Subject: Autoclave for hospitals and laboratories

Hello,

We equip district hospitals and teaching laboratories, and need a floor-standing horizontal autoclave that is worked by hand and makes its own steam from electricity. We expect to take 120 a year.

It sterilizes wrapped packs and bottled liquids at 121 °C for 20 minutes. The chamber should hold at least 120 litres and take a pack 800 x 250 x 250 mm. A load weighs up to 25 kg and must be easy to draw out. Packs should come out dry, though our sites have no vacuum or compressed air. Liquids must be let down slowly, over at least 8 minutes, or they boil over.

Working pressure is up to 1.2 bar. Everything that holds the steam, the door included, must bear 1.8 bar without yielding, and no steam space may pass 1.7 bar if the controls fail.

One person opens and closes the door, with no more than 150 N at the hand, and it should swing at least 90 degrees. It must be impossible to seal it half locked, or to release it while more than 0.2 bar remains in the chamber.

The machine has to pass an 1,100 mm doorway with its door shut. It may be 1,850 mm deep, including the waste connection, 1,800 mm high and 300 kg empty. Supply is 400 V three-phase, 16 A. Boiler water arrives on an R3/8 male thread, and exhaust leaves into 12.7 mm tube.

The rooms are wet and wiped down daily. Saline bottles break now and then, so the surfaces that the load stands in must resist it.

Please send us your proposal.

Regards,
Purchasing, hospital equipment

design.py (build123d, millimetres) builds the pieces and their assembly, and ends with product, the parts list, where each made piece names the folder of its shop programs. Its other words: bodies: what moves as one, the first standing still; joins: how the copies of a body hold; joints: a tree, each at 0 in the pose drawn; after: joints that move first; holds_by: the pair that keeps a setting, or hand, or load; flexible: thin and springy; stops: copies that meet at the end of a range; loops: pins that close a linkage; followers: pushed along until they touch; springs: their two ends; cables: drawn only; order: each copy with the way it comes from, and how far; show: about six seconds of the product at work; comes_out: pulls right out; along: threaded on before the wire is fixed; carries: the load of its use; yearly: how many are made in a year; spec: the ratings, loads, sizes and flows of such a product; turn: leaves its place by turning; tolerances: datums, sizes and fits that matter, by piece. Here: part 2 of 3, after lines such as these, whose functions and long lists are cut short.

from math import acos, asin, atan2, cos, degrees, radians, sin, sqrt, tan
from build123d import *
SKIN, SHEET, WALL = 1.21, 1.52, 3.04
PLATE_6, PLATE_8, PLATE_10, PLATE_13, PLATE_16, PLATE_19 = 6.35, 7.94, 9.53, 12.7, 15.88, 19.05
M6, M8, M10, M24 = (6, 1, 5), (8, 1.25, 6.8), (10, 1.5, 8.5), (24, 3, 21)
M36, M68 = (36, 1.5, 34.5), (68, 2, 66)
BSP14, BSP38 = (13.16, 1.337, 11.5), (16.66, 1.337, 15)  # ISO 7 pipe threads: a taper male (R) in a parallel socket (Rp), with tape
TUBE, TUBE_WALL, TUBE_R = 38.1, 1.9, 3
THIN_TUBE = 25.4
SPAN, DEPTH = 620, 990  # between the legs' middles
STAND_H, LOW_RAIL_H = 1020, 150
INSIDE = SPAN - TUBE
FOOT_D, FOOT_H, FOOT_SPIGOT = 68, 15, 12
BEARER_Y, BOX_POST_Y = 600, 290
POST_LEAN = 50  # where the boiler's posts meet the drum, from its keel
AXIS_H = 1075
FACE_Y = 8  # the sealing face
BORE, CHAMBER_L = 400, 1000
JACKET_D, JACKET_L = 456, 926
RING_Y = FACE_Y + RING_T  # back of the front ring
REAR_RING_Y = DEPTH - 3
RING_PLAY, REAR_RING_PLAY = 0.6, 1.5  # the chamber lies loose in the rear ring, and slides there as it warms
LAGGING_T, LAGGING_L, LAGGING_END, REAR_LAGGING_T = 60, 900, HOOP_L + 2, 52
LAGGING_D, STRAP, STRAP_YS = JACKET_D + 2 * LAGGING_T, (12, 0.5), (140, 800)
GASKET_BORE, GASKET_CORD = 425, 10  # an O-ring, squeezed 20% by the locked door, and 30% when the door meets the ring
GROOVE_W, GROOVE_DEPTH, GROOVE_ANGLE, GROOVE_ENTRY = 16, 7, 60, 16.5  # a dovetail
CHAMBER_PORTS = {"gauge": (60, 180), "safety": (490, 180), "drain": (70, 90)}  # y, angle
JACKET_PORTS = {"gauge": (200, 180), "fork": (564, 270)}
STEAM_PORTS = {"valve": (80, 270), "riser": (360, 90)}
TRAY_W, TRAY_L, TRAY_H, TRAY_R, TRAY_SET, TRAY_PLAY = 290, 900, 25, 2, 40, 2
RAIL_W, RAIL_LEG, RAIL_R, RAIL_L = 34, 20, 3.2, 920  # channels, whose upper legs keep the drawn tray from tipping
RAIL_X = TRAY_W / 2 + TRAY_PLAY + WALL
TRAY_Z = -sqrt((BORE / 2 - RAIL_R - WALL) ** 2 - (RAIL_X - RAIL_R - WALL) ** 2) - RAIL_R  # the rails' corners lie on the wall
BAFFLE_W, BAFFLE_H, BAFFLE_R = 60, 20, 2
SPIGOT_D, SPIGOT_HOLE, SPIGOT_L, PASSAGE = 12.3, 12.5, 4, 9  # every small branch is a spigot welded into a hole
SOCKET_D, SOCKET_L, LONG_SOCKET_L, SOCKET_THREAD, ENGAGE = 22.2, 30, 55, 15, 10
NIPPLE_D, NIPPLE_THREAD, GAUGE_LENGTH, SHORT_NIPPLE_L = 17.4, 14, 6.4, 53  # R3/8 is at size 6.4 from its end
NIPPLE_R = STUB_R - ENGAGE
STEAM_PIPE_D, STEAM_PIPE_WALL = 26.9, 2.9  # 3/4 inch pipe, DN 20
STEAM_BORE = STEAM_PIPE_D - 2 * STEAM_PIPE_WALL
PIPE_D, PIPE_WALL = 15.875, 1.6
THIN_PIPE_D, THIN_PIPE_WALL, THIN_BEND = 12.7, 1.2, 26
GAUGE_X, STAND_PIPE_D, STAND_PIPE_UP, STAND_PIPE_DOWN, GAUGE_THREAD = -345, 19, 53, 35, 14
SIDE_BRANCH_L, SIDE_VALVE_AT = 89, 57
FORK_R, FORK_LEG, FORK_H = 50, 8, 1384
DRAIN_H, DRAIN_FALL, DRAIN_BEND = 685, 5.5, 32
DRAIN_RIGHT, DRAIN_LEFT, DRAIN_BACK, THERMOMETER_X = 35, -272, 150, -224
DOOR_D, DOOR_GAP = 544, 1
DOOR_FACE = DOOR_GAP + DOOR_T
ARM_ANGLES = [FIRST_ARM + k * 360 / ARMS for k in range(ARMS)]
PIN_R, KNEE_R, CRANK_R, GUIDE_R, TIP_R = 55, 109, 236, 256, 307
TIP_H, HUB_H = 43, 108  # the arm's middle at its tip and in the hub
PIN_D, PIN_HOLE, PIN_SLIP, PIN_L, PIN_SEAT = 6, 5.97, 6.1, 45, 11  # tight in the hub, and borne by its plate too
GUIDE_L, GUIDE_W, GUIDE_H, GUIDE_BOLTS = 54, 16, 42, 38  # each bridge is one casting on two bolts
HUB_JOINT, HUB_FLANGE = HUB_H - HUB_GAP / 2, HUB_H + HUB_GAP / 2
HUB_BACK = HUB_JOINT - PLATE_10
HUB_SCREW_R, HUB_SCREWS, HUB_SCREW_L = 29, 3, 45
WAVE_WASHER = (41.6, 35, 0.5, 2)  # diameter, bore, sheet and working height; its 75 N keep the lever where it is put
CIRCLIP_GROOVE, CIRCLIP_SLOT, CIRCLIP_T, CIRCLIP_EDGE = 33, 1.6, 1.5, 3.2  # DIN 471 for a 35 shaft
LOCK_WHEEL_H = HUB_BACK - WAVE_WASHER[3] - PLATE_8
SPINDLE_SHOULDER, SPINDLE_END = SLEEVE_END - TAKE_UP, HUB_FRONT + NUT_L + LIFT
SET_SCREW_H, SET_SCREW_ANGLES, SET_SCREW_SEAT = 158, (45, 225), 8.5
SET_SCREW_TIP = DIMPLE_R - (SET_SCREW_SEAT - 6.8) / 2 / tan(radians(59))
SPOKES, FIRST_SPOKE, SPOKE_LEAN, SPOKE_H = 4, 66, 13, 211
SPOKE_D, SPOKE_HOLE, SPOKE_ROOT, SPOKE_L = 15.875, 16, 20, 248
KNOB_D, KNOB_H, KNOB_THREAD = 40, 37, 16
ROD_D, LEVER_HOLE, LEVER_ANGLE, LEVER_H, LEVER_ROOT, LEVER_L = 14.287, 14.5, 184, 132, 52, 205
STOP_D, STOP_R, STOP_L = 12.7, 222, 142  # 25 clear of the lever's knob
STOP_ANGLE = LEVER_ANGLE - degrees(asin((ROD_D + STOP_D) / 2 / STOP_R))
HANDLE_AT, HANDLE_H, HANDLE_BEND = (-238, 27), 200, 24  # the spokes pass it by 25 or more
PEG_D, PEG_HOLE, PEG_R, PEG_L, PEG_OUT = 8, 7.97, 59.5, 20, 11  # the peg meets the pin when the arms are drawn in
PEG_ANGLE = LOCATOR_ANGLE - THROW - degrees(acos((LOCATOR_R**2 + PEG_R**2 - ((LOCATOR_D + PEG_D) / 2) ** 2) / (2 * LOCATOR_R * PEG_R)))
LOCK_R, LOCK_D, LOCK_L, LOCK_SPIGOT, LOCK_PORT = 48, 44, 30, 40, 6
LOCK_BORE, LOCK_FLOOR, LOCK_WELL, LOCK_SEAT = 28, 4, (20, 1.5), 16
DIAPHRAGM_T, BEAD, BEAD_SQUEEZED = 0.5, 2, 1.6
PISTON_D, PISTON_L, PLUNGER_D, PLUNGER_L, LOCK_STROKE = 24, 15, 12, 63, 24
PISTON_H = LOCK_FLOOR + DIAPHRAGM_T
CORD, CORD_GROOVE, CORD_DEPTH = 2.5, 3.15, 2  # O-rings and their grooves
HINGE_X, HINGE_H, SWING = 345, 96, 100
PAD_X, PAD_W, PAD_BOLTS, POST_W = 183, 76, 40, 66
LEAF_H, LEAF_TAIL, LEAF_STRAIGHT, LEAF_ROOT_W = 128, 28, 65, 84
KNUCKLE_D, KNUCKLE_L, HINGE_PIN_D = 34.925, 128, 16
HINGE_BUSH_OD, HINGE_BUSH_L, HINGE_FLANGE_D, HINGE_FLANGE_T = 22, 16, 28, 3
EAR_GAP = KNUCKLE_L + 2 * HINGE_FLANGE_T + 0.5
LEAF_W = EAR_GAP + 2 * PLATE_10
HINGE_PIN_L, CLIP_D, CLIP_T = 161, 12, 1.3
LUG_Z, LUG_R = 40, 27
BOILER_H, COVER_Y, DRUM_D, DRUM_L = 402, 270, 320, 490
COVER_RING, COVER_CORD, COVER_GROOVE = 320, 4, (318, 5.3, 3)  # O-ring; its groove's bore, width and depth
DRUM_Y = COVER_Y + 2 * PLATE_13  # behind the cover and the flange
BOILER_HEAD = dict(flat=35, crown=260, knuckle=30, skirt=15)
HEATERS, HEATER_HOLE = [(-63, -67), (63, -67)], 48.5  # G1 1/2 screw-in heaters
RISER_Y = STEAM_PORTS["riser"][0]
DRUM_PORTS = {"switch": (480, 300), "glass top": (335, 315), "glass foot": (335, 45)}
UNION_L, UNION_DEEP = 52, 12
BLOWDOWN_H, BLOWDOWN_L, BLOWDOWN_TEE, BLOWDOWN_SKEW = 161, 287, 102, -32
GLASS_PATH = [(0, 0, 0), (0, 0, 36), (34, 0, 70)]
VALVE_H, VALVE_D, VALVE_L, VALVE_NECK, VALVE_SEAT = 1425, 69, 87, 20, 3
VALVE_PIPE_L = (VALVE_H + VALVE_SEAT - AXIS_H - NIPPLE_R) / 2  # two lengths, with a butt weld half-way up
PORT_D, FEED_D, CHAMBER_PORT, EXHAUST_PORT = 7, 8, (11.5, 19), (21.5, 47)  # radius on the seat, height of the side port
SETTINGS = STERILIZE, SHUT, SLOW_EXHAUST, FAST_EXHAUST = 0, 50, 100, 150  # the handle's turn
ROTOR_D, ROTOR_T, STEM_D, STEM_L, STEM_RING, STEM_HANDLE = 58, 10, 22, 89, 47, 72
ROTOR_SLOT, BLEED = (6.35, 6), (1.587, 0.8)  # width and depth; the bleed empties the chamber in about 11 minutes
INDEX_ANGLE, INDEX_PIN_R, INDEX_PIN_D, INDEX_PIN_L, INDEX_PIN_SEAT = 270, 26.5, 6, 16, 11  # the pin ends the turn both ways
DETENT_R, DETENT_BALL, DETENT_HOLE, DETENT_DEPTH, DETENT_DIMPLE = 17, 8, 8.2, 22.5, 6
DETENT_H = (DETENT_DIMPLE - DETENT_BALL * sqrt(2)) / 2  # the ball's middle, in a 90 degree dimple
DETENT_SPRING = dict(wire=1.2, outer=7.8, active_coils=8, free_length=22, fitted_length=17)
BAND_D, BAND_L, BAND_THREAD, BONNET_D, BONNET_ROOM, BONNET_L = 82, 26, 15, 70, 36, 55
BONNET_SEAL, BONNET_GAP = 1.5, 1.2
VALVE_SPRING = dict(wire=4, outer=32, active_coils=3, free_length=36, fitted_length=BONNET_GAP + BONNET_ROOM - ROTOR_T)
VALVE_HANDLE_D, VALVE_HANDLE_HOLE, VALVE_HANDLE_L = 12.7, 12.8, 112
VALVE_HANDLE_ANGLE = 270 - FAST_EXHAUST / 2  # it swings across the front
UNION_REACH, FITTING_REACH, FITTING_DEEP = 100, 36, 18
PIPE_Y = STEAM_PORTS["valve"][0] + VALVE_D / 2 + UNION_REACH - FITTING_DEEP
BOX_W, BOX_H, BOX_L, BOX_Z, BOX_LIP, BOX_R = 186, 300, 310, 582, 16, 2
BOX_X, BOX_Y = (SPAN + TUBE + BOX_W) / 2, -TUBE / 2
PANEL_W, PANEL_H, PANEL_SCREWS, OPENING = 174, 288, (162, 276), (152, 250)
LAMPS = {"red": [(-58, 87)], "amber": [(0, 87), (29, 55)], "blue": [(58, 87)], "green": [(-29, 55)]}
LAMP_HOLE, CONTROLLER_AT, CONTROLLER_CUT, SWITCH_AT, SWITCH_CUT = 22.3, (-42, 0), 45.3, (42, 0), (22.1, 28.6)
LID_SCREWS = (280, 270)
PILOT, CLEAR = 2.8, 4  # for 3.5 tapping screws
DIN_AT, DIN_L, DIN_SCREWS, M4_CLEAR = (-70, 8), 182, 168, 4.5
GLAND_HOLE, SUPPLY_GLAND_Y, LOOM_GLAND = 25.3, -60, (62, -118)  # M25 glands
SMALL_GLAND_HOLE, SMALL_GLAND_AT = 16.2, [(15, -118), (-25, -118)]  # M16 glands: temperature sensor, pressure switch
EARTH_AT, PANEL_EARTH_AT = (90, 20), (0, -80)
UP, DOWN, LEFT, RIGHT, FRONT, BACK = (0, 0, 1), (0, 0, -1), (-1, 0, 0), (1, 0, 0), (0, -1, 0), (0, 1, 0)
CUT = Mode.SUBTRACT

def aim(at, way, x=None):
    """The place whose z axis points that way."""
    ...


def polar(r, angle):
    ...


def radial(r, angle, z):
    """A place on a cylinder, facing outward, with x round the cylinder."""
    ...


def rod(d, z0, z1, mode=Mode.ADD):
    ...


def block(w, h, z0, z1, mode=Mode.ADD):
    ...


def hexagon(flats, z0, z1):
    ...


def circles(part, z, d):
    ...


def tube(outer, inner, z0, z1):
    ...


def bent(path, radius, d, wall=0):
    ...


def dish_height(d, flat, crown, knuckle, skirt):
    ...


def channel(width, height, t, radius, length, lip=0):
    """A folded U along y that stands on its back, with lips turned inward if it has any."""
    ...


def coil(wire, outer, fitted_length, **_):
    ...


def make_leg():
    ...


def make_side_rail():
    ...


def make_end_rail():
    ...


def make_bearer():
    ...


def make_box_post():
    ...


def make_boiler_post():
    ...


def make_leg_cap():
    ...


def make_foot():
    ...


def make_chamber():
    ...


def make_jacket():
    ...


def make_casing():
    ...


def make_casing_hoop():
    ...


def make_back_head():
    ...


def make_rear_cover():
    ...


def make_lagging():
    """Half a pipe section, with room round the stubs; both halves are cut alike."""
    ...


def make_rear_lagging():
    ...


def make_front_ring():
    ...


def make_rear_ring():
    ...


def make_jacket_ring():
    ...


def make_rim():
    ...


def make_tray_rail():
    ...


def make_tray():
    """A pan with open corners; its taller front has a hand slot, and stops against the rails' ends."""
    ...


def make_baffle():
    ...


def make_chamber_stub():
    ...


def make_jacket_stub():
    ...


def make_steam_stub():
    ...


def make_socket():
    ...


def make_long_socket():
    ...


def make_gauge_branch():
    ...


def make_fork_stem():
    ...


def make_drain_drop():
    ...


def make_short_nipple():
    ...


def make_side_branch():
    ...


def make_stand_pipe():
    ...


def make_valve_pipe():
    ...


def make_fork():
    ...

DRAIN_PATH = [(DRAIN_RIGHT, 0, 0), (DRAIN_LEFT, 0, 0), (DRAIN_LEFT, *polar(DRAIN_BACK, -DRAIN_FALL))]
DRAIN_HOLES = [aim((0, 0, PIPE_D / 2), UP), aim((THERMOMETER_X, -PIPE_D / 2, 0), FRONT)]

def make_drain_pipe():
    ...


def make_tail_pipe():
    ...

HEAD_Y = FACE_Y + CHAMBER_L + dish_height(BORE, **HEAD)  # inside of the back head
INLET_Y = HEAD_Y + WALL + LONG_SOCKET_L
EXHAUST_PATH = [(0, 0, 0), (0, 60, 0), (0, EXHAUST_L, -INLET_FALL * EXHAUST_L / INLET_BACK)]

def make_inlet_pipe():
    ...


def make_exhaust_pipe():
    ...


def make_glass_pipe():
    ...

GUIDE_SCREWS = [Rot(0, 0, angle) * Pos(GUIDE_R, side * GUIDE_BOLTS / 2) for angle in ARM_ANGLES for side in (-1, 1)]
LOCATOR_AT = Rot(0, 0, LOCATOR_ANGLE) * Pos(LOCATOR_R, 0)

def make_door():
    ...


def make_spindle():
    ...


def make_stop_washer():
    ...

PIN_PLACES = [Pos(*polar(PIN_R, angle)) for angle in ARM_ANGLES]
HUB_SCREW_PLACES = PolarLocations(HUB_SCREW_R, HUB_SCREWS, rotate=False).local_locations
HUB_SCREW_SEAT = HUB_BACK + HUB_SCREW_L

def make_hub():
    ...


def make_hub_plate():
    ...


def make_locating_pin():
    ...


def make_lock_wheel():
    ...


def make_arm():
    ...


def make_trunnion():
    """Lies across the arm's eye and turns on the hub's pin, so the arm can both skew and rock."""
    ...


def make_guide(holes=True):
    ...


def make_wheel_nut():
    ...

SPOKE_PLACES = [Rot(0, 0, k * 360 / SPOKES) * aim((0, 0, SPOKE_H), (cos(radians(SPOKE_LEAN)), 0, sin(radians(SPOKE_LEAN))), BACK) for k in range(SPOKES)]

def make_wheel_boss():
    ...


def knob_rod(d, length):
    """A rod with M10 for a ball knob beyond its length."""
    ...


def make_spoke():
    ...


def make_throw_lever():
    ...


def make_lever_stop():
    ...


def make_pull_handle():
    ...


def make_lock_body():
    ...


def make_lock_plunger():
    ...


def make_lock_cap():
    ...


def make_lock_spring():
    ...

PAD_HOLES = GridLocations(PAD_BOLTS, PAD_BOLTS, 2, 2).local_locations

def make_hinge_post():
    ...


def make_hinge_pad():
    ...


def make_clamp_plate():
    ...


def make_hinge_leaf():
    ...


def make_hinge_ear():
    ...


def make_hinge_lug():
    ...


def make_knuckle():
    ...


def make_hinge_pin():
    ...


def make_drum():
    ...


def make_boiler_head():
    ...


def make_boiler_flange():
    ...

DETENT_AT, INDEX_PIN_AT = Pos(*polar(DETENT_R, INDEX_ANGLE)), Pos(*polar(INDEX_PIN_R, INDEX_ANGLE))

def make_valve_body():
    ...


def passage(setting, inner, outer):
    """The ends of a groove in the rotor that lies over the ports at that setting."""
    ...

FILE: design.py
PASSAGES = [(passage(STERILIZE, 0, CHAMBER_PORT[0]), ROTOR_SLOT), (passage(FAST_EXHAUST, CHAMBER_PORT[0], EXHAUST_PORT[0]), ROTOR_SLOT),
            (passage(SLOW_EXHAUST, CHAMBER_PORT[0], EXHAUST_PORT[0]), BLEED)]
DIMPLES = [polar(DETENT_R, INDEX_ANGLE - setting) for setting in SETTINGS]
INDEX_PLAY = degrees((ROTOR_SLOT[0] - INDEX_PIN_D) / 2 / INDEX_PIN_R)

INDEX_ARC = (INDEX_ANGLE - FAST_EXHAUST + INDEX_PLAY, FAST_EXHAUST - 2 * INDEX_PLAY)  # start and sweep of the pin's track


def make_valve_rotor():
    with BuildPart() as rotor:
        rod(ROTOR_D, 0, ROTOR_T)
        rod(STEM_D - 0.08, ROTOR_T, STEM_L)
        chamfer(circles(rotor, STEM_L, STEM_D - 0.08), 1)
        add(tube(STEM_D, STEM_D - 2 * CORD_DEPTH, STEM_RING - CORD_GROOVE / 2, STEM_RING + CORD_GROOVE / 2), mode=CUT)
        for (start, end), (width, depth) in PASSAGES:
            with BuildSketch():
                SlotCenterPoint((Vector(start) + Vector(end)) / 2, end, width)
            extrude(amount=depth, mode=CUT)
        with BuildSketch():
            with BuildLine(mode=Mode.PRIVATE) as track:
                CenterArc((0, 0), INDEX_PIN_R, *INDEX_ARC)
            SlotArc(track.wire(), ROTOR_SLOT[0])
        extrude(amount=ROTOR_SLOT[1], mode=CUT)
        with Locations(*DIMPLES):
            Cone(DETENT_DIMPLE / 2, 0, DETENT_DIMPLE / 2, align=(Align.CENTER, Align.CENTER, Align.MIN), mode=CUT)
        with Locations(radial(0, VALVE_HANDLE_ANGLE, STEM_HANDLE)):
            rod(VALVE_HANDLE_HOLE, -STEM_D, STEM_D, CUT)
        rod(M6[0], STEM_HANDLE, STEM_L, CUT)  # for the handle's set screw
    return rotor.part


def make_detent_spring():
    return coil(**DETENT_SPRING)


def make_valve_bonnet():
    with BuildPart() as bonnet:
        rod(BAND_D, -BAND_THREAD, BAND_L - BAND_THREAD)
        chamfer(bonnet.edges().filter_by(GeomType.CIRCLE), 1)
        rod(BONNET_D, 0, BONNET_L)
        chamfer(circles(bonnet, BONNET_L, BONNET_D), 3)
        rod(M68[0], -BAND_THREAD, 0, CUT)
        rod(M68[0] + 1, -4.15, 0, CUT)
        rod(ROTOR_D + 2, 0, BONNET_ROOM, CUT)
        rod(STEM_D, 0, BONNET_L, CUT)
        chamfer(circles(bonnet, BONNET_ROOM, STEM_D), 1)
    return bonnet.part


def make_valve_spring():
    return coil(**VALVE_SPRING)


def make_valve_handle():
    return knob_rod(VALVE_HANDLE_D, VALVE_HANDLE_L)


# ---------------------------------------------------------------- control box
def make_box_shell():
    """x points down the box, y along its depth, z across it."""
    with BuildPart() as box:
        add(channel(BOX_H, BOX_W, SHEET, BOX_R, BOX_L, BOX_LIP))
        with Locations((0, 0, BOX_W)):
            with GridLocations(*LID_SCREWS, 2, 2):
                rod(PILOT, -SHEET, 0, CUT)
        with Locations(DIN_AT):
            with GridLocations(0, DIN_SCREWS, 1, 2):
                rod(M4_CLEAR, 0, SHEET, CUT)
        with Locations(aim((BOX_H / 2, SUPPLY_GLAND_Y, BOX_W / 2), RIGHT)):
            rod(GLAND_HOLE, -SHEET, 0, CUT)
    return box.part


def make_box_front():
    with BuildPart() as front:
        with BuildSketch():
            RectangleRounded(BOX_W, BOX_H, BOX_R + SHEET)
            RectangleRounded(*OPENING, 5, mode=CUT)
            with GridLocations(*PANEL_SCREWS, 2, 2):
                Circle(PILOT / 2, mode=CUT)
        extrude(amount=SHEET)
    return front.part


def make_box_back():
    with BuildPart() as back:
        with BuildSketch():
            RectangleRounded(BOX_W, BOX_H, BOX_R + SHEET)
            with Locations(LOOM_GLAND):
                Circle(GLAND_HOLE / 2, mode=CUT)
            with Locations(*SMALL_GLAND_AT):
                Circle(SMALL_GLAND_HOLE / 2, mode=CUT)
        extrude(amount=SHEET)
    return back.part


def make_box_lid():
    with BuildPart() as lid:
        with BuildSketch():
            RectangleRounded(BOX_H - 4, BOX_L, 3)
            with GridLocations(*LID_SCREWS, 2, 2):
                Circle(CLEAR / 2, mode=CUT)
        extrude(amount=SHEET)
    return lid.part

def make_panel():
    with BuildPart() as panel:
        with BuildSketch():
            RectangleRounded(PANEL_W, PANEL_H, 3)
            with GridLocations(*PANEL_SCREWS, 2, 2):
                Circle(CLEAR / 2, mode=CUT)
            with Locations(*[at for places in LAMPS.values() for at in places]):
                Circle(LAMP_HOLE / 2, mode=CUT)
            with Locations(CONTROLLER_AT):
                Rectangle(CONTROLLER_CUT, CONTROLLER_CUT, mode=CUT)
            with Locations(SWITCH_AT):
                Rectangle(*SWITCH_CUT, mode=CUT)
        extrude(amount=SHEET)
    return panel.part


# ---------------------------------------------------------------- bought parts
# Safety valves, trap, vacuum breaker, non-return valve, small cocks and switchgear are drawn without their insides
def hexagon_bolt(d, length, flats, head):
    with BuildPart() as bolt:
        rod(d, -length, 0)
        chamfer(circles(bolt, -length, d), 0.6)
        hexagon(flats, 0, head)
    return bolt.part


def hexagon_nut(d, flats, height):
    with BuildPart() as nut:
        hexagon(flats, 0, height)
        rod(d, 0, height, CUT)
    return nut.part


def socket_screw(d, length, key, head=0):
    with BuildPart() as screw:
        rod(d, -length, 0)
        chamfer(circles(screw, -length, d), 0.6)
        if head:
            rod(head, 0, d)
        with BuildSketch(Plane.XY.offset(d if head else 0)):
            RegularPolygon(key / 2, 6, major_radius=False)
        extrude(amount=-0.6 * key, mode=CUT)
    return screw.part


def pan_screw(d, length, point, head, height):
    with BuildPart() as screw:
        rod(d, -length, 0)
        chamfer(circles(screw, -length, d), point)
        rod(head, 0, height)
        fillet(circles(screw, height, head), 1.2)
        with PolarLocations(0, 2, angular_range=180):
            block(3.6, 0.8, 1.4, height, CUT)
    return screw.part

def dowel(d, length):
    with BuildPart() as pin:
        rod(d, 0, length)
        chamfer(pin.edges().filter_by(GeomType.CIRCLE), 0.6)
    return pin.part


def make_detent_ball():
    with BuildPart() as ball:
        Sphere(DETENT_BALL / 2)
    return ball.part


def make_wave_washer():
    outer, bore, t, height = WAVE_WASHER
    rise = (height - t) / 2
    edges = [Edge.make_spline([(*polar(d / 2, angle), rise * (1 + cos(radians(3 * angle)))) for angle in range(0, 360, 10)], periodic=True) for d in (bore, outer)]
    with BuildPart() as washer:
        extrude(Face.make_surface_from_curves(*edges), amount=t, dir=UP)
    return washer.part


def make_circlip():
    inner, back, lug, gap = CIRCLIP_GROOVE / 2, 3.9, 5.6, 5
    with BuildPart() as clip:
        with BuildSketch():
            with Locations((0, 0.2 * back)):
                Circle(inner + 0.8 * back)
            Rectangle(3 * gap, 2 * inner, align=(Align.CENTER, Align.MAX))
            Circle(inner + lug, mode=Mode.INTERSECT)
            Circle(inner, mode=CUT)
            Rectangle(gap, 2 * inner, align=(Align.CENTER, Align.MAX), mode=CUT)
            with Locations((-gap, -inner - 2.5), (gap, -inner - 2.5)):
                Circle(1.25, mode=CUT)  # for the pliers
        extrude(amount=CIRCLIP_T)
    return clip.part


def make_hinge_bush():
    with BuildPart() as bush:
        rod(HINGE_FLANGE_D, 0, HINGE_FLANGE_T)
        rod(HINGE_BUSH_OD, HINGE_FLANGE_T - HINGE_BUSH_L, 0)
        rod(HINGE_PIN_D, -HINGE_BUSH_L, HINGE_FLANGE_T, CUT)
    return bush.part


def make_hinge_clip():
    with BuildPart() as clip:
        add(tube(23, CLIP_D, 0, CLIP_T))
        with Locations((CLIP_D, 0)):
            block(2 * CLIP_D, 10.4, 0, CLIP_T, CUT)
    return clip.part


def o_ring(bore, cord):
    with BuildPart() as ring:
        Torus((bore + cord) / 2, cord / 2)
    return ring.part


def make_lock_diaphragm():
    """At rest; its wall rolls between piston and bore and follows the plunger"""
    with BuildPart() as diaphragm:
        rod(PISTON_D + 2 * DIAPHRAGM_T, LOCK_FLOOR, LOCK_SEAT)
        rod(M36[2] - 0.1, LOCK_SEAT, LOCK_SEAT + BEAD)
        rod(LOCK_BORE + 1, LOCK_SEAT + DIAPHRAGM_T, LOCK_SEAT + BEAD, CUT)
        rod(PISTON_D, PISTON_H, LOCK_SEAT + BEAD, CUT)
    return diaphragm.part


def make_knob():
    with BuildPart() as knob:
        with Locations((0, 0, KNOB_H - KNOB_D / 2)):
            Sphere(KNOB_D / 2)
        split(bisect_by=Plane.XY)
        rod(M10[0], 0, 19, CUT)
    return knob.part


DIAL_D, DIAL_H, GAUGE_STEM = 100, 12, 67
SCALE_END, SCALE_SWEEP, POINTER_ANGLES = -45, 270, (180, 220, 180)


def instrument_case():
    with BuildPart() as case:
        rod(DIAL_D - 2, -DIAL_H, DIAL_H)
        fillet(circles(case, -DIAL_H, DIAL_D - 2), 3)
        rod(DIAL_D + 4, 8, DIAL_H + 7)
        fillet(circles(case, DIAL_H + 7, DIAL_D + 4), 4)
        rod(DIAL_D - 8, DIAL_H, DIAL_H + 7, CUT)
        rod(3, DIAL_H, DIAL_H + 2.5)
    return case.part


def make_gauge_case():
    with BuildPart() as case:
        add(instrument_case())
        with Locations(aim((0, -GAUGE_STEM, 0), BACK)):
            block(17, 17, 0, GAUGE_STEM - DIAL_D / 2 + 3)
            rod(BSP14[0], -11, 0)
            rod(4, -11, 5, CUT)
    return case.part


def make_thermometer_case():
    with BuildPart() as case:
        add(instrument_case())
        hexagon(22, -2 * DIAL_H, -DIAL_H)
        rod(BSP38[0], -2 * DIAL_H - ENGAGE, -2 * DIAL_H)
        rod(4, -2 * DIAL_H - SOCKET_L - 10, -2 * DIAL_H)
    return case.part


def make_dial():
    with BuildPart() as dial:
        with BuildSketch(Plane.XY.offset(DIAL_H)):
            Circle(DIAL_D / 2 - 4.1)
            Circle(2, mode=CUT)
            with PolarLocations(39, 31, SCALE_END, SCALE_SWEEP, endpoint=True):
                Rectangle(3, 0.6, mode=CUT)
            with PolarLocations(37, 7, SCALE_END, SCALE_SWEEP, endpoint=True):
                Rectangle(7, 1.2, mode=CUT)
        extrude(amount=0.5)
    return dial.part


def make_pointer():
    with BuildPart() as pointer:
        with BuildSketch(Plane.XY.offset(DIAL_H + 0.5)):
            Circle(4)
            Polygon((-13, -2.5), (36, -0.4), (36, 0.4), (-13, 2.5), align=None)
            Circle(1.55, mode=CUT)
        extrude(amount=2)
    return pointer.part


COCK_L, COCK_THREAD, COCK_BALL, COCK_BORE, COCK_STEM = 44, 10.5, 14, 10, 6.5


def make_ball_valve():
    with BuildPart() as body:
        rod(19, -COCK_THREAD, COCK_THREAD)
        hexagon(21, COCK_THREAD, COCK_L / 2)
        hexagon(21, -COCK_L / 2, -COCK_THREAD)
        with Locations(aim((0, 0, 0), FRONT)):
            rod(13.5, 0, 25)
            rod(COCK_STEM + 0.2, 0, 25, CUT)
        rod(COCK_BORE, -COCK_L / 2, COCK_L / 2, CUT)
        for end in (-1, 1):
            rod(BSP38[0], end * COCK_L / 2, end * (COCK_L / 2 - COCK_THREAD), CUT)
        Sphere(COCK_BALL / 2 + 0.15, mode=CUT)
    return body.part


def make_ball_valve_lever():
    """Drawn shut: the ball's bore and the lever lie along x."""
    with BuildPart() as lever:
        Sphere(COCK_BALL / 2, rotation=(0, 90, 0))
        with Locations(aim((0, 0, 0), FRONT)):
            rod(COCK_STEM, 0, 28)
            rod(11, 27, 31)
        with Locations(aim((0, 0, 0), RIGHT)):
            rod(COCK_BORE, -COCK_BALL, COCK_BALL, CUT)
        with BuildSketch():
            Polygon((7, -25.3), (-9, -25.3), (-18, -33), (-40, -33), (-40, -35.4), (-17, -35.4), (-8, -27.7), (7, -27.7), align=None)
        extrude(amount=6.5, both=True)
    return lever.part


def make_ball_valve_grip():
    with BuildPart() as grip:
        with BuildSketch(Plane.XZ.offset(32)):
            with Locations((-58, 0)):
                RectangleRounded(68, 17, 7)
        extrude(amount=4.4)
        with Locations((-30, -34.2)):
            Box(20, 2.34, 12.94, mode=CUT)  # pushed tight onto the lever
    return grip.part


def screwed_end(flats, height):
    with BuildPart() as end:
        rod(BSP38[0], -ENGAGE, 0)
        hexagon(flats, 0, height)
    return end.part


def tube_fitting(reach):
    with BuildPart() as union:
        add(screwed_end(19, 8))
        rod(17, 8, reach)
        hexagon(21, reach - 22, reach - 2)
        rod(PASSAGE, -ENGAGE, reach, CUT)
        rod(THIN_PIPE_D, reach - FITTING_DEEP, reach, CUT)
    return union.part


def make_waste_coupling():
    with BuildPart() as coupling:
        rod(17, 0, 2 * FITTING_DEEP + 6)
        for z in (2, FITTING_DEEP + 7):
            hexagon(21, z, z + 15)
        rod(PASSAGE, 0, 2 * FITTING_DEEP + 6, CUT)
        rod(THIN_PIPE_D, 0, FITTING_DEEP, CUT)
    return coupling.part


def make_safety_valve():
    with BuildPart() as valve:
        add(screwed_end(22, 9))
        rod(20, 9, 30)
        rod(16, 30, 38)
        rod(5, 38, 44)
        with Locations(aim((0, 0, 50), RIGHT)):
            Torus(8, 1.2)  # the ring lifts the disc by hand
        rod(PASSAGE, -ENGAGE, 8, CUT)
        with Locations(radial(10, 90, 18), radial(10, 270, 18)):
            rod(6, -4, 1, CUT)
    return valve.part


def make_vacuum_breaker():
    with BuildPart() as breaker:
        hexagon(22, -ENGAGE, 4)
        rod(14, 4, 14)
        rod(BSP38[0], -ENGAGE, 0, CUT)
        rod(6, 8, 14, CUT)
    return breaker.part


TRAP_L, NON_RETURN_L = 64, 42


def make_non_return_valve():
    with BuildPart() as valve:
        add(screwed_end(22, NON_RETURN_L))
        rod(PASSAGE, -ENGAGE, NON_RETURN_L, CUT)
        rod(BSP38[0], NON_RETURN_L - COCK_THREAD, NON_RETURN_L, CUT)  # for the water supply
    return valve.part


def make_steam_trap():
    with BuildPart() as trap:
        rod(24, 0, TRAP_L)
        for z in (0, TRAP_L / 2 - 8, TRAP_L - 16):
            hexagon(27, z, z + 16)
        rod(PASSAGE, 0, TRAP_L, CUT)
        rod(PIPE_D, 0, FITTING_DEEP, CUT)
        rod(PIPE_D, TRAP_L - FITTING_DEEP, TRAP_L, CUT)
    return trap.part


def make_sensor():
    with BuildPart() as sensor:
        add(screwed_end(19, 7))
        rod(8, 7, 22)
        rod(3, -SOCKET_L - DRAIN_RIGHT, 0)  # its tip lies under the chamber's drain
    return sensor.part


def make_pressure_switch():
    with BuildPart() as switch:
        add(screwed_end(22, 9))
        rod(42, 9, 58)
        rod(5, -ENGAGE, 5, CUT)
    return switch.part


def make_riser_union():
    with BuildPart() as union:
        rod(STEAM_PIPE_D, -SPIGOT_L, 0)
        rod(32, 0, UNION_L)
        hexagon(36, 14, UNION_L)
        rod(STEAM_BORE, -SPIGOT_L, UNION_L, CUT)
        rod(STEAM_PIPE_D, UNION_L - UNION_DEEP, UNION_L, CUT)
    return union.part


def cover_fitting(flats, height, probe):
    with BuildPart() as piece:
        rod(BSP14[0], -PLATE_10, 0)
        hexagon(flats, 0, 6)
        rod(flats / 2, 6, height)
        if probe:
            rod(4, -probe, 0)
    return piece.part


GLASS_X, GLASS_Z, _ = Vector(DRUM_D / 2 - WALL + GLASS_PATH[2][2], -GLASS_PATH[2][0]).rotate(Axis.Z, 45)
GLASS_OUT = 20


def make_level_gauge():
    with BuildPart() as gauge:
        for end in (-1, 1):
            with Locations((GLASS_OUT, 0)):
                rod(24, end * (GLASS_Z - 20), end * (GLASS_Z + 24))
            with Locations(aim((0, 0, end * GLASS_Z), RIGHT)):
                rod(20, -14, GLASS_OUT)
                rod(8, GLASS_OUT, GLASS_OUT + 24)  # a shut-off cock
                rod(32, GLASS_OUT + 24, GLASS_OUT + 32)
                rod(THIN_PIPE_D, -14, 0, CUT)
                rod(8, 0, GLASS_OUT, CUT)
        with Locations((GLASS_OUT, 0)):
            rod(20, -GLASS_Z + 20, GLASS_Z - 20)  # the guard, with its window
            rod(13, -GLASS_Z + 20, GLASS_Z - 20, CUT)
            rod(8, -GLASS_Z - 5, GLASS_Z + 5, CUT)
        with Locations((GLASS_OUT + 10, 0)):
            block(20, 8, -GLASS_Z + 30, GLASS_Z - 30, CUT)
    return gauge.part


HEATER_THREAD, HEATER_HEAD, HEATER_L, HEATER_SEAL, CAP_L = 47.8, 60, 450, 1.7, 128


def make_heater():
    with BuildPart() as heater:
        rod(HEATER_HEAD, 0, 4)
        hexagon(50, 4, 20)
        rod(HEATER_HEAD, 20, CAP_L / 2)
        rod(HEATER_HEAD - 3, 25, CAP_L / 2, CUT)
        rod(HEATER_THREAD, -24, 0)
        for y in (-7, 7):
            add(bent([(-13, y, -20), (-13, y, -HEATER_L), (13, y, -HEATER_L), (13, y, -20)], 12, 8))
        with PolarLocations(15, 3):
            rod(4, 25, 40)
        rod(4, 25, 36)  # earth terminal
    return heater.part


def make_heater_cap():
    with BuildPart() as cap:
        rod(HEATER_HEAD + 6, 0, CAP_L / 2)
        rod(HEATER_HEAD + 8, CAP_L / 2, CAP_L)
        fillet(circles(cap, CAP_L, HEATER_HEAD + 8), 3)
        rod(HEATER_HEAD - 0.06, 0, CAP_L - 3, CUT)
        with Locations(radial(HEATER_HEAD / 2, 0, CAP_L - 35)):
            rod(14, -3, 6, CUT)
    return cap.part


def make_heater_band():
    with BuildPart() as band:
        add(tube(HEATER_HEAD + 7.6, HEATER_HEAD + 6, CAP_L / 2 - 14, CAP_L / 2 - 2))
        with Locations(aim((0, HEATER_HEAD / 2 + 7.5, CAP_L / 2 - 8), RIGHT)):
            rod(8, -10, 10)
    return band.part


def make_lamp():
    with BuildPart() as lamp:
        rod(29, 0, 3)
        rod(27, 3, 12)
        fillet(circles(lamp, 12, 27), 3.6)
        rod(22, -42, 0)
        with GridLocations(24, 0, 2, 1):
            block(22, 13, -42, -33, CUT)
    return lamp.part


def make_controller():
    with BuildPart() as case:
        block(48, 48, 0, 11)
        chamfer(case.edges().group_by(Axis.Z)[-1], 1.5)
        with Locations((0, 6)):
            block(41, 30, 10.4, 11, CUT)
        with Locations((0, -17)):
            with GridLocations(10, 0, 4, 1):
                block(8, 5, 11, 11.6)
        block(44.4, 44.4, -84, 0)
    return case.part


def make_controller_clamp():
    with BuildPart() as clamp:
        block(47.8, 47.8, -SHEET - 10, -SHEET)
        block(44.4, 44.4, -SHEET - 10, -SHEET, CUT)
    return clamp.part


def make_switch():
    with BuildPart() as housing:
        block(25, 31, 0, 2.2)
        block(21.7, 28.2, -17, 0)
        with BuildSketch(Plane.YZ):  # snap wedges
            Polygon((14, -SHEET), (14.8, -SHEET), (14, -11), (-14, -11), (-14.8, -SHEET), align=None)
        extrude(amount=5, both=True)
        block(20.3, 26.2, -5.6, 2.2, CUT)
        with Locations(aim((0, 0, 1), RIGHT)):
            rod(1.3, -10.7, 10.7, CUT)
        with GridLocations(11, 10, 2, 2):
            block(6.3, 0.8, -26, -17)
    return housing.part


def make_rocker():
    with BuildPart() as rocker:
        with BuildSketch(Plane.YZ):
            Polygon((-12, -1.5), (12, -1.5), (12, 2.6), (0, 2.6), (-12, 6), align=None)
        extrude(amount=10, both=True)
        with Locations(aim((0, 0, 1), RIGHT)):
            rod(1.2, -10.6, 10.6)
    return rocker.part


def make_din_rail():
    with BuildPart() as rail:
        block(27, DIN_L, 0, 7.5)
        block(35, DIN_L, 6.5, 7.5)
        block(25, DIN_L, 1, 7.5, CUT)
        with GridLocations(0, DIN_SCREWS, 1, 2):
            Hole(M4_CLEAR / 2)
    return rail.part


MODULES = {"Breaker": (54, 70), "Fuse": (18, 62), "Contactor": (45, 85), "Level relay": (23, 66), "Neutral block": (10, 50)}  # width and depth
MODULE_H, TERMINAL_H = 80, 35


def din_module(width, depth):
    with BuildPart() as module:
        block(MODULE_H, width, 3, 45)
        block(45, width, 45, depth)
        block(35, width, 6.5, 7.5, CUT)
        block(34, width, 3, 7.5, CUT)  # its catches snap behind the rail's lips
    return module.part


def gland_body(d, thread_l, flats, height, bore):
    with BuildPart() as gland:
        rod(d, -thread_l, 0)
        hexagon(flats, 0, height / 4)
        rod(flats - 2, height / 4, height)
        fillet(circles(gland, height, flats - 2), height / 6)
        rod(bore, -thread_l, height, CUT)
    return gland.part


def make_earth_stud():
    with BuildPart() as stud:
        rod(7.5, 0, 0.8)
        rod(M6[0], 0.8, 16)
    return stud.part


def cable_tie(size, loom=14):
    """Round a tube along z and the loom that lies on its +y face; the tail stands off to +x."""
    with BuildPart() as tie:
        with BuildSketch() as loop:
            Polygon((-size / 2, -size / 2), (size / 2, -size / 2), (size / 2, size / 2), (loom / 3, size / 2 + loom), (-loom / 3, size / 2 + loom), (-size / 2, size / 2), align=None)
            inside = loop.face()
            offset(amount=1.3)
            add(inside, mode=CUT)
            with Locations((size / 2, size / 2 - 8)):
                Rectangle(5.6, 8, align=Align.MIN)
                with Locations((5.6, 3)):
                    Rectangle(40, 1.3, align=Align.MIN, rotation=-50)
        extrude(amount=2.4, both=True)
    return tie.part


# ---------------------------------------------------------------- places
def along(y, z=AXIS_H):
    """A place on a shell's axis, looking to the back."""
    return aim((0, y, z), BACK, RIGHT)


def port(y, angle, r, z=AXIS_H):
    return along(y, z) * radial(r, angle, 0)


def up(h):
    return Pos(0, 0, h)


def point(place, *at):
    return list((place * Pos(*at)).position)


FLIP = Rot(180, 0, 0)
FORE = aim((0, FACE_Y, AXIS_H), FRONT, RIGHT)
CORNERS = [(x, y) for y in (0, DEPTH) for x in (-SPAN / 2, SPAN / 2)]
BOX_POST_X = (SPAN + TUBE - THIN_TUBE) / 2
GAUGE_YS = [CHAMBER_PORTS["gauge"][0], JACKET_PORTS["gauge"][0]]
GAUGES = [aim((GAUGE_X, y, AXIS_H + STAND_PIPE_UP + GAUGE_STEM), FRONT, RIGHT) for y in GAUGE_YS]
GAUGE_UNIONS = [Pos(GAUGE_X, y, AXIS_H - STAND_PIPE_DOWN + FITTING_DEEP - FITTING_REACH) for y in GAUGE_YS]
SIDE = port(*CHAMBER_PORTS["safety"], NIPPLE_R)
SIDE_SOCKET = SIDE * radial(NIPPLE_D / 2, 0, SIDE_VALVE_AT)
FORK = Pos(0, JACKET_PORTS["fork"][0], FORK_H)
FORK_SOCKETS = [FORK * Pos(x, 0, FORK_R + FORK_LEG) for x in (-FORK_R, FORK_R)]
DRAIN = Pos(0, CHAMBER_PORTS["drain"][0], DRAIN_H)
DRAIN_SOCKETS = [DRAIN * DRAIN_HOLES[1], DRAIN * aim(DRAIN_PATH[0], RIGHT)]
THERMOMETER = aim(point(DRAIN_SOCKETS[0], 0, 0, SOCKET_L + 2 * DIAL_H), FRONT, RIGHT)
TRAP = DRAIN * aim(DRAIN_PATH[2], (0, *polar(1, -DRAIN_FALL)), RIGHT) * up(-FITTING_DEEP)
VALVE = Pos(0, STEAM_PORTS["valve"][0], VALVE_H)
SEAT = VALVE * up(VALVE_L)
VALVE_HANDLE = SEAT * radial(-STEM_D / 2, VALVE_HANDLE_ANGLE, STEM_HANDLE)
DETENT = SEAT * DETENT_AT
DETENT_SEAT = DETENT_H - sqrt(DETENT_BALL**2 - (DETENT_SPRING["outer"] - 2 * DETENT_SPRING["wire"]) ** 2) / 2
EXHAUST = Pos(0, PIPE_Y, VALVE_H + EXHAUST_PORT[1])
EXHAUST_END = EXHAUST * aim(EXHAUST_PATH[2], Vector(EXHAUST_PATH[2]) - Vector(EXHAUST_PATH[1]), RIGHT) * up(-FITTING_DEEP)
COVER = aim((0, COVER_Y, BOILER_H), FRONT, RIGHT)
HEATER_PLACES = [COVER * Pos(x, z, HEATER_SEAL) * Rot(0, 0, turn) for (x, z), turn in zip(HEATERS, (0, 200))]
SWITCH_SOCKET = port(*DRUM_PORTS["switch"], DRUM_D / 2, BOILER_H)
BLOWDOWN = aim((0, RISER_Y, BLOWDOWN_H), (*polar(1, BLOWDOWN_SKEW), 0), UP)
BLOWDOWN_SOCKET, BLOWDOWN_NIPPLE = BLOWDOWN * up(BLOWDOWN_L - BLOWDOWN_TEE), BLOWDOWN * up(-BLOWDOWN_TEE - SHORT_NIPPLE_L)
FILL_Y = DRUM_Y + DRUM_L + dish_height(DRUM_D - 2 * WALL, **BOILER_HEAD) + WALL + SHORT_NIPPLE_L
COCKS = [*[at * up(-COCK_L / 2) for at in GAUGE_UNIONS], along(FILL_Y - ENGAGE + COCK_L / 2, BOILER_H) * FLIP,
         BLOWDOWN_NIPPLE * up(ENGAGE - COCK_L / 2) * Rot(0, 0, 90)]  # those that fill and drain the boiler

LEVEL_GAUGE = Pos(GLASS_X, DRUM_PORTS["glass top"][0], BOILER_H)
LOCK = FORE * Pos(LOCK_R, 0, DOOR_GAP)
WHEEL = FORE * Rot(0, 0, FIRST_SPOKE)
LEVER = FORE * radial(LEVER_ROOT, LEVER_ANGLE, LEVER_H)
HINGE = Pos(HINGE_X, FACE_Y - HINGE_H, AXIS_H)
KNUCKLE_TOP = EAR_GAP / 2 - HINGE_FLANGE_T
BOX = aim((BOX_X - BOX_W / 2, BOX_Y + SHEET + BOX_L / 2, BOX_Z), RIGHT, DOWN)
PANEL = aim((BOX_X, BOX_Y - SHEET, BOX_Z), FRONT, RIGHT)
BOX_BACK = aim((BOX_X, BOX_Y + SHEET + BOX_L, BOX_Z), BACK, LEFT)
DIN = BOX * Pos(*DIN_AT, SHEET)
MODULE_AT = {name: DIN * Pos(0, sum(w for w, _ in list(MODULES.values())[:k]) + size[0] / 2 - sum(w for w, _ in MODULES.values()) / 2)
             for k, (name, size) in enumerate(MODULES.items())}
GLANDS = [BOX * aim((BOX_H / 2, SUPPLY_GLAND_Y, BOX_W / 2), RIGHT), BOX_BACK * Pos(*LOOM_GLAND, SHEET)]

SMALL_GLANDS = [BOX_BACK * Pos(*at, SHEET) for at in SMALL_GLAND_AT]
DIN_HOLES = [BOX * Pos(*DIN_AT) * at for at in GridLocations(0, DIN_SCREWS, 1, 2)]
EARTHS = [BOX * Pos(*EARTH_AT, SHEET), PANEL * Pos(*PANEL_EARTH_AT, -SHEET) * FLIP]
LOW_RAIL_Z = LOW_RAIL_H - TUBE / 2
RAIL_TIES = [aim((x, 0, LOW_RAIL_Z), LEFT, FRONT) for x in (-110, -35, 200)] + [aim((SPAN / 2, 70, LOW_RAIL_Z), FRONT, RIGHT)]
POST_TIES = [aim((BOX_POST_X, BOX_POST_Y, z), DOWN, FRONT) for z in (210, 410)]

if __name__ == "__main__":
    leg, foot, leg_cap, side_rail, end_rail, boiler_post = make_leg(), make_foot(), make_leg_cap(), make_side_rail(), make_end_rail(), make_boiler_post()
    sock, short_nipple, valve_pipe = make_socket(), make_short_nipple(), make_valve_pipe()
    chamber_stub, jacket_stub, steam_stub = make_chamber_stub(), make_jacket_stub(), make_steam_stub()
    lagging, strap = make_lagging(), tube(LAGGING_D + 2 * STRAP[1], LAGGING_D, 0, STRAP[0])
    tray_rail, gauge_branch, stand_pipe, glass_pipe = make_tray_rail(), make_gauge_branch(), make_stand_pipe(), make_glass_pipe()
    arm, trunnion, guide, hub_pin, spoke, knob = make_arm(), make_trunnion(), make_guide(), dowel(PIN_D, PIN_L), make_spoke(), make_knob()
    ear, lug, hinge_bush = make_hinge_ear(), make_hinge_lug(), make_hinge_bush()
    gauge_case, dial, pointer, safety_valve = make_gauge_case(), make_dial(), make_pointer(), make_safety_valve()
    cock, cock_lever, cock_grip = make_ball_valve(), make_ball_valve_lever(), make_ball_valve_grip()
    union, long_union = tube_fitting(FITTING_REACH), tube_fitting(UNION_REACH)
    heater, heater_cap, heater_band = make_heater(), make_heater_cap(), make_heater_band()
    heater_seal, heater_nut = tube(HEATER_HEAD, HEATER_THREAD, 0, 2), hexagon_nut(HEATER_THREAD, 60, 10)
    guide_bolt, cover_bolt, hinge_bolt = hexagon_bolt(6, 50, 10, 4), hexagon_bolt(6, 20, 10, 4), hexagon_bolt(10, 25, 16, 6.4)
    hub_screw, set_screw, tapping_screw = socket_screw(6, HUB_SCREW_L, 5, 10), socket_screw(8, 16, 4), pan_screw(3.5, 9.5, 1.4, 6.6, 2.9)
    rail_screw, rail_nut = pan_screw(4, 10, 0.5, 8, 3.1), hexagon_nut(4, 7, 5)
    lamp, lamp_nut, gland, gland_nut = make_lamp(), tube(29, 22, -5, 0), gland_body(25, 10, 30, 30, 15), hexagon_nut(25, 32, 6)
    small_gland, small_gland_nut = gland_body(16, 8, 19, 23, 6.5), hexagon_nut(16, 22, 5)
    earth_stud, earth_washer, earth_nut = make_earth_stud(), tube(11, 6.4, 0, 0.7), hexagon_nut(6, 10, 5.2)
    rail_tie, post_tie = cable_tie(TUBE), cable_tie(THIN_TUBE)
    assembly = Compound(children=[
        *[Pos(x, y, FOOT_H) * leg for x, y in CORNERS],  # Leg
        *[Pos(x, y, 0) * foot for x, y in CORNERS],  # Foot
        *[Pos(x, y, STAND_H - WALL) * leg_cap for x, y in CORNERS],  # Leg cap
        *[aim((x, TUBE / 2, z - TUBE / 2), BACK, RIGHT) * side_rail for z in (LOW_RAIL_H, STAND_H) for x in (-SPAN / 2, SPAN / 2)],  # Side rail
        *[aim((-INSIDE / 2, y, LOW_RAIL_Z), RIGHT, UP) * end_rail for y in (0, DEPTH)],  # End rail
        aim((-INSIDE / 2, BEARER_Y, LOW_RAIL_H - THIN_TUBE / 2), RIGHT, UP) * make_bearer(),  # Bearer-1
        *[Pos(0, BEARER_Y, LOW_RAIL_H) * Rot(0, 0, turn) * Pos(DRUM_D / 2 * sin(radians(POST_LEAN)), 0) * boiler_post for turn in (0, 180)],  # Boiler post
        Pos(BOX_POST_X, BOX_POST_Y, LOW_RAIL_H) * make_box_post(),  # Box post-1

        along(FACE_Y) * make_chamber(),  # Chamber-1
        along(FACE_Y + CHAMBER_L) * make_back_head(),  # Back head-1
        FORE * make_front_ring(),  # Front ring-1
        along(RING_Y) * make_jacket(),  # Jacket-1
        along(RING_Y + JACKET_L, AXIS_H + RING_PLAY / 2) * make_jacket_ring(),  # Jacket ring-1
        *[along(RING_Y + LAGGING_END) * Rot(0, 0, turn) * lagging for turn in (0, 180)],  # Lagging
        *[along(y) * strap for y in STRAP_YS],  # Lagging strap
        along(RING_Y) * make_casing_hoop(),  # Casing hoop-1
        along(RING_Y) * make_casing(),  # Casing-1
        aim((0, REAR_RING_Y, AXIS_H), FRONT, RIGHT) * make_rear_ring(),  # Rear ring-1
        along(FACE_Y + CHAMBER_L) * make_rear_lagging(),  # Rear lagging-1
        along(REAR_RING_Y + PLATE_6) * make_rear_cover(),  # Rear cover-1
        FORE * make_rim(),  # Rim-1
        FORE * up((DOOR_GAP - GROOVE_DEPTH) / 2) * o_ring(GASKET_BORE, GASKET_CORD),  # Door gasket-1
        *[aim((side * RAIL_X, FACE_Y + TRAY_SET + SHEET + RAIL_L / 2, AXIS_H + TRAY_Z - WALL + RAIL_W / 2), (-side, 0, 0), UP) * tray_rail for side in (-1, 1)],  # Tray rail
        Pos(0, FACE_Y + TRAY_SET + TRAY_L / 2, AXIS_H + TRAY_Z) * make_tray(),  # Tray-1
        along(HEAD_Y - BAFFLE_H) * make_baffle(),  # Baffle-1
        *[port(*at, BORE / 2) * chamber_stub for at in CHAMBER_PORTS.values()],  # Chamber stub
        *[port(*at, JACKET_D / 2 - WALL) * jacket_stub for at in JACKET_PORTS.values()],  # Jacket stub
        *[port(*at, JACKET_D / 2 - WALL) * steam_stub for at in STEAM_PORTS.values()],  # Steam stub
        along(HEAD_Y + WALL) * make_long_socket(),  # Long socket-1
        *[at * sock for at in (SIDE_SOCKET, *FORK_SOCKETS, *DRAIN_SOCKETS, SWITCH_SOCKET, BLOWDOWN_SOCKET)],  # Socket

        FORE * up(DOOR_FACE) * make_door(),  # Door-1
        FORE * make_spindle(),  # Spindle-1
        FORE * up(DOOR_FACE) * LOCATOR_AT * make_locating_pin(),  # Locating pin-1
        FORE * up(HUB_BACK) * make_hub_plate(),  # Hub plate-1
        FORE * Pos(*polar(PEG_R, PEG_ANGLE), HUB_BACK - PEG_OUT) * dowel(PEG_D, PEG_L),  # Throw peg-1
        FORE * make_hub(),  # Hub-1
        *[FORE * at * up(HUB_FLANGE + PIN_SEAT - PIN_L) * hub_pin for at in PIN_PLACES],  # Hub pin
        *[FORE * at * up(HUB_SCREW_SEAT) * hub_screw for at in HUB_SCREW_PLACES],  # Hub screw
        *[FORE * Rot(0, 0, angle) * Pos(PIN_R, 0, HUB_H) * arm for angle in ARM_ANGLES],  # Arm
        *[FORE * Rot(0, 0, angle) * aim((PIN_R, 0, HUB_H), BACK, RIGHT) * trunnion for angle in ARM_ANGLES],  # Trunnion
        *[FORE * Rot(0, 0, angle) * Pos(GUIDE_R, 0, DOOR_FACE) * guide for angle in ARM_ANGLES],  # Guide
        *[FORE * at * up(DOOR_FACE + GUIDE_H) * guide_bolt for at in GUIDE_SCREWS],  # Guide bolt
        LEVER * make_throw_lever(),  # Throw lever-1
        FORE * Pos(*polar(STOP_R, STOP_ANGLE), DOOR_FACE) * make_lever_stop(),  # Lever stop-1
        FORE * Pos(*HANDLE_AT, DOOR_FACE) * make_pull_handle(),  # Pull handle-1
        WHEEL * make_wheel_nut(),  # Wheel nut-1
        WHEEL * up(LOCK_WHEEL_H + PLATE_8) * make_wave_washer(),  # Wave washer-1
        WHEEL * up(LOCK_WHEEL_H) * make_lock_wheel(),  # Lock wheel-1
        WHEEL * up(LOCK_WHEEL_H - CIRCLIP_T) * make_circlip(),  # Circlip-1
        FORE * up(SPINDLE_END) * make_stop_washer(),  # Stop washer-1
        FORE * up(SPINDLE_END + PLATE_6) * hexagon_bolt(10, 20, 16, 6.4),  # Stop bolt-1
        WHEEL * make_wheel_boss(),  # Wheel boss-1
        *[WHEEL * radial(SET_SCREW_TIP + 16, angle, SET_SCREW_H) * set_screw for angle in SET_SCREW_ANGLES],  # Set screw
        *[WHEEL * at * up(SPOKE_ROOT) * spoke for at in SPOKE_PLACES],  # Spoke
        *[WHEEL * at * up(SPOKE_ROOT + SPOKE_L) * knob for at in SPOKE_PLACES],  # Knob
        LEVER * up(LEVER_L) * knob,  # Knob-5
        VALVE_HANDLE * up(VALVE_HANDLE_L) * knob,  # Knob-6
        LOCK * make_lock_body(),  # Lock body-1
        LOCK * make_lock_diaphragm(),  # Lock diaphragm-1
        LOCK * up(PISTON_H) * make_lock_plunger(),  # Lock plunger-1
        LOCK * up(PISTON_H + PISTON_L) * make_lock_spring(),  # Lock spring-1
        LOCK * up(LOCK_L) * make_lock_cap(),  # Lock cap-1

        FORE * Pos(PAD_X, 0, DOOR_FACE) * make_hinge_post(),  # Hinge post-1
        FORE * Pos(PAD_X, 0, LEAF_H - PLATE_13) * make_hinge_pad(),  # Hinge pad-1
        FORE * Pos(PAD_X, 0, LEAF_H) * make_hinge_leaf(),  # Hinge leaf-1
        FORE * Pos(PAD_X, 0, LEAF_H + PLATE_10) * make_clamp_plate(),  # Clamp plate-1
        *[FORE * Pos(PAD_X, 0, LEAF_H + PLATE_10 + WALL) * at * hinge_bolt for at in PAD_HOLES],  # Hinge bolt
        *[HINGE * up(z) * ear for z in (EAR_GAP / 2, -LEAF_W / 2)],  # Hinge ear
        *[HINGE * up(z - PLATE_13 / 2) * lug for z in (LUG_Z, -LUG_Z)],  # Hinge lug
        HINGE * up(KNUCKLE_TOP - KNUCKLE_L) * make_knuckle(),  # Knuckle-1
        *[HINGE * at * hinge_bush for at in (up(KNUCKLE_TOP), up(KNUCKLE_TOP - KNUCKLE_L) * FLIP)],  # Hinge bush
        HINGE * up(LEAF_W / 2) * make_hinge_pin(),  # Hinge pin-1
        HINGE * up(-LEAF_W / 2 - 0.4 - CLIP_T) * make_hinge_clip(),  # Hinge clip-1

        *[port(y, 180, NIPPLE_R) * gauge_branch for y in GAUGE_YS],  # Gauge branch
        *[Pos(GAUGE_X, y, AXIS_H) * stand_pipe for y in GAUGE_YS],  # Stand pipe
        *[at * gauge_case for at in GAUGES],  # Gauge
        *[at * dial for at in GAUGES],  # Gauge dial
        *[at * Rot(0, 0, turn) * pointer for at, turn in zip(GAUGES, POINTER_ANGLES)],  # Gauge pointer
        *[at * cock for at in COCKS],  # Ball valve
        *[at * cock_lever for at in COCKS],  # Ball valve lever
        *[at * cock_grip for at in COCKS],  # Ball valve grip
        SIDE * make_side_branch(),  # Side branch-1
        SIDE * up(SIDE_BRANCH_L) * make_vacuum_breaker(),  # Vacuum breaker-1
        *[at * up(SOCKET_L) * safety_valve for at in (SIDE_SOCKET, FORK_SOCKETS[1])],  # Safety valve
        port(*JACKET_PORTS["fork"], NIPPLE_R) * make_fork_stem(),  # Fork stem-1
        FORK * make_fork(),  # Fork-1
        FORK_SOCKETS[0] * up(SOCKET_L) * socket_screw(BSP38[0], ENGAGE, 8),  # Fork plug-1
        port(*CHAMBER_PORTS["drain"], NIPPLE_R) * make_drain_drop(),  # Drain drop-1

        DRAIN * make_drain_pipe(),  # Drain pipe-1
        THERMOMETER * make_thermometer_case(),  # Thermometer-1
        THERMOMETER * dial,  # Thermometer dial-1
        THERMOMETER * Rot(0, 0, POINTER_ANGLES[2]) * pointer,  # Thermometer pointer-1
        DRAIN_SOCKETS[1] * up(SOCKET_L) * make_sensor(),  # Temperature sensor-1
        TRAP * make_steam_trap(),  # Steam trap-1
        TRAP * up(TRAP_L - FITTING_DEEP) * make_tail_pipe(),  # Tail pipe-1
        *[VALVE * up(VALVE_SEAT - n * VALVE_PIPE_L) * valve_pipe for n in (2, 1)],  # Valve pipe
        VALVE * make_valve_body(),  # Valve body-1

        SEAT * INDEX_PIN_AT * up(-INDEX_PIN_SEAT) * dowel(INDEX_PIN_D, INDEX_PIN_L),  # Index pin-1
        DETENT * up(DETENT_SEAT - DETENT_SPRING["fitted_length"]) * make_detent_spring(),  # Detent spring-1
        DETENT * up(DETENT_H) * make_detent_ball(),  # Detent ball-1
        SEAT * make_valve_rotor(),  # Valve rotor-1
        SEAT * up(STEM_RING) * o_ring(STEM_D - 2 * CORD_DEPTH, CORD),  # Stem O-ring-1
        SEAT * up(ROTOR_T) * make_valve_spring(),  # Valve spring-1
        SEAT * tube(65, 60, 0, BONNET_SEAL),  # Bonnet seal-1
        SEAT * up(BONNET_GAP) * make_valve_bonnet(),  # Valve bonnet-1
        VALVE_HANDLE * make_valve_handle(),  # Valve handle-1
        SEAT * up(STEM_HANDLE + VALVE_HANDLE_D / 2 + 10) * socket_screw(6, 10, 3),  # Handle screw-1
        *[VALVE * radial(VALVE_D / 2, 90, z) * long_union for _, z in (CHAMBER_PORT, EXHAUST_PORT)],  # Long union
        *[at * union for at in (along(INLET_Y), *GAUGE_UNIONS)],  # Union
        EXHAUST_END * make_waste_coupling(),  # Waste coupling-1
        Pos(0, PIPE_Y, VALVE_H + CHAMBER_PORT[1]) * make_inlet_pipe(),  # Inlet pipe-1
        EXHAUST * make_exhaust_pipe(),  # Exhaust pipe-1

        along(DRUM_Y, BOILER_H) * make_drum(),  # Drum-1
        along(DRUM_Y + DRUM_L, BOILER_H) * make_boiler_head(),  # Boiler head-1
        COVER * up(COVER_Y - DRUM_Y) * make_boiler_flange(),  # Boiler flange-1
        COVER * up(-PLATE_13 - COVER_GROOVE[2] / 2) * o_ring(COVER_RING, COVER_CORD),  # Cover gasket-1
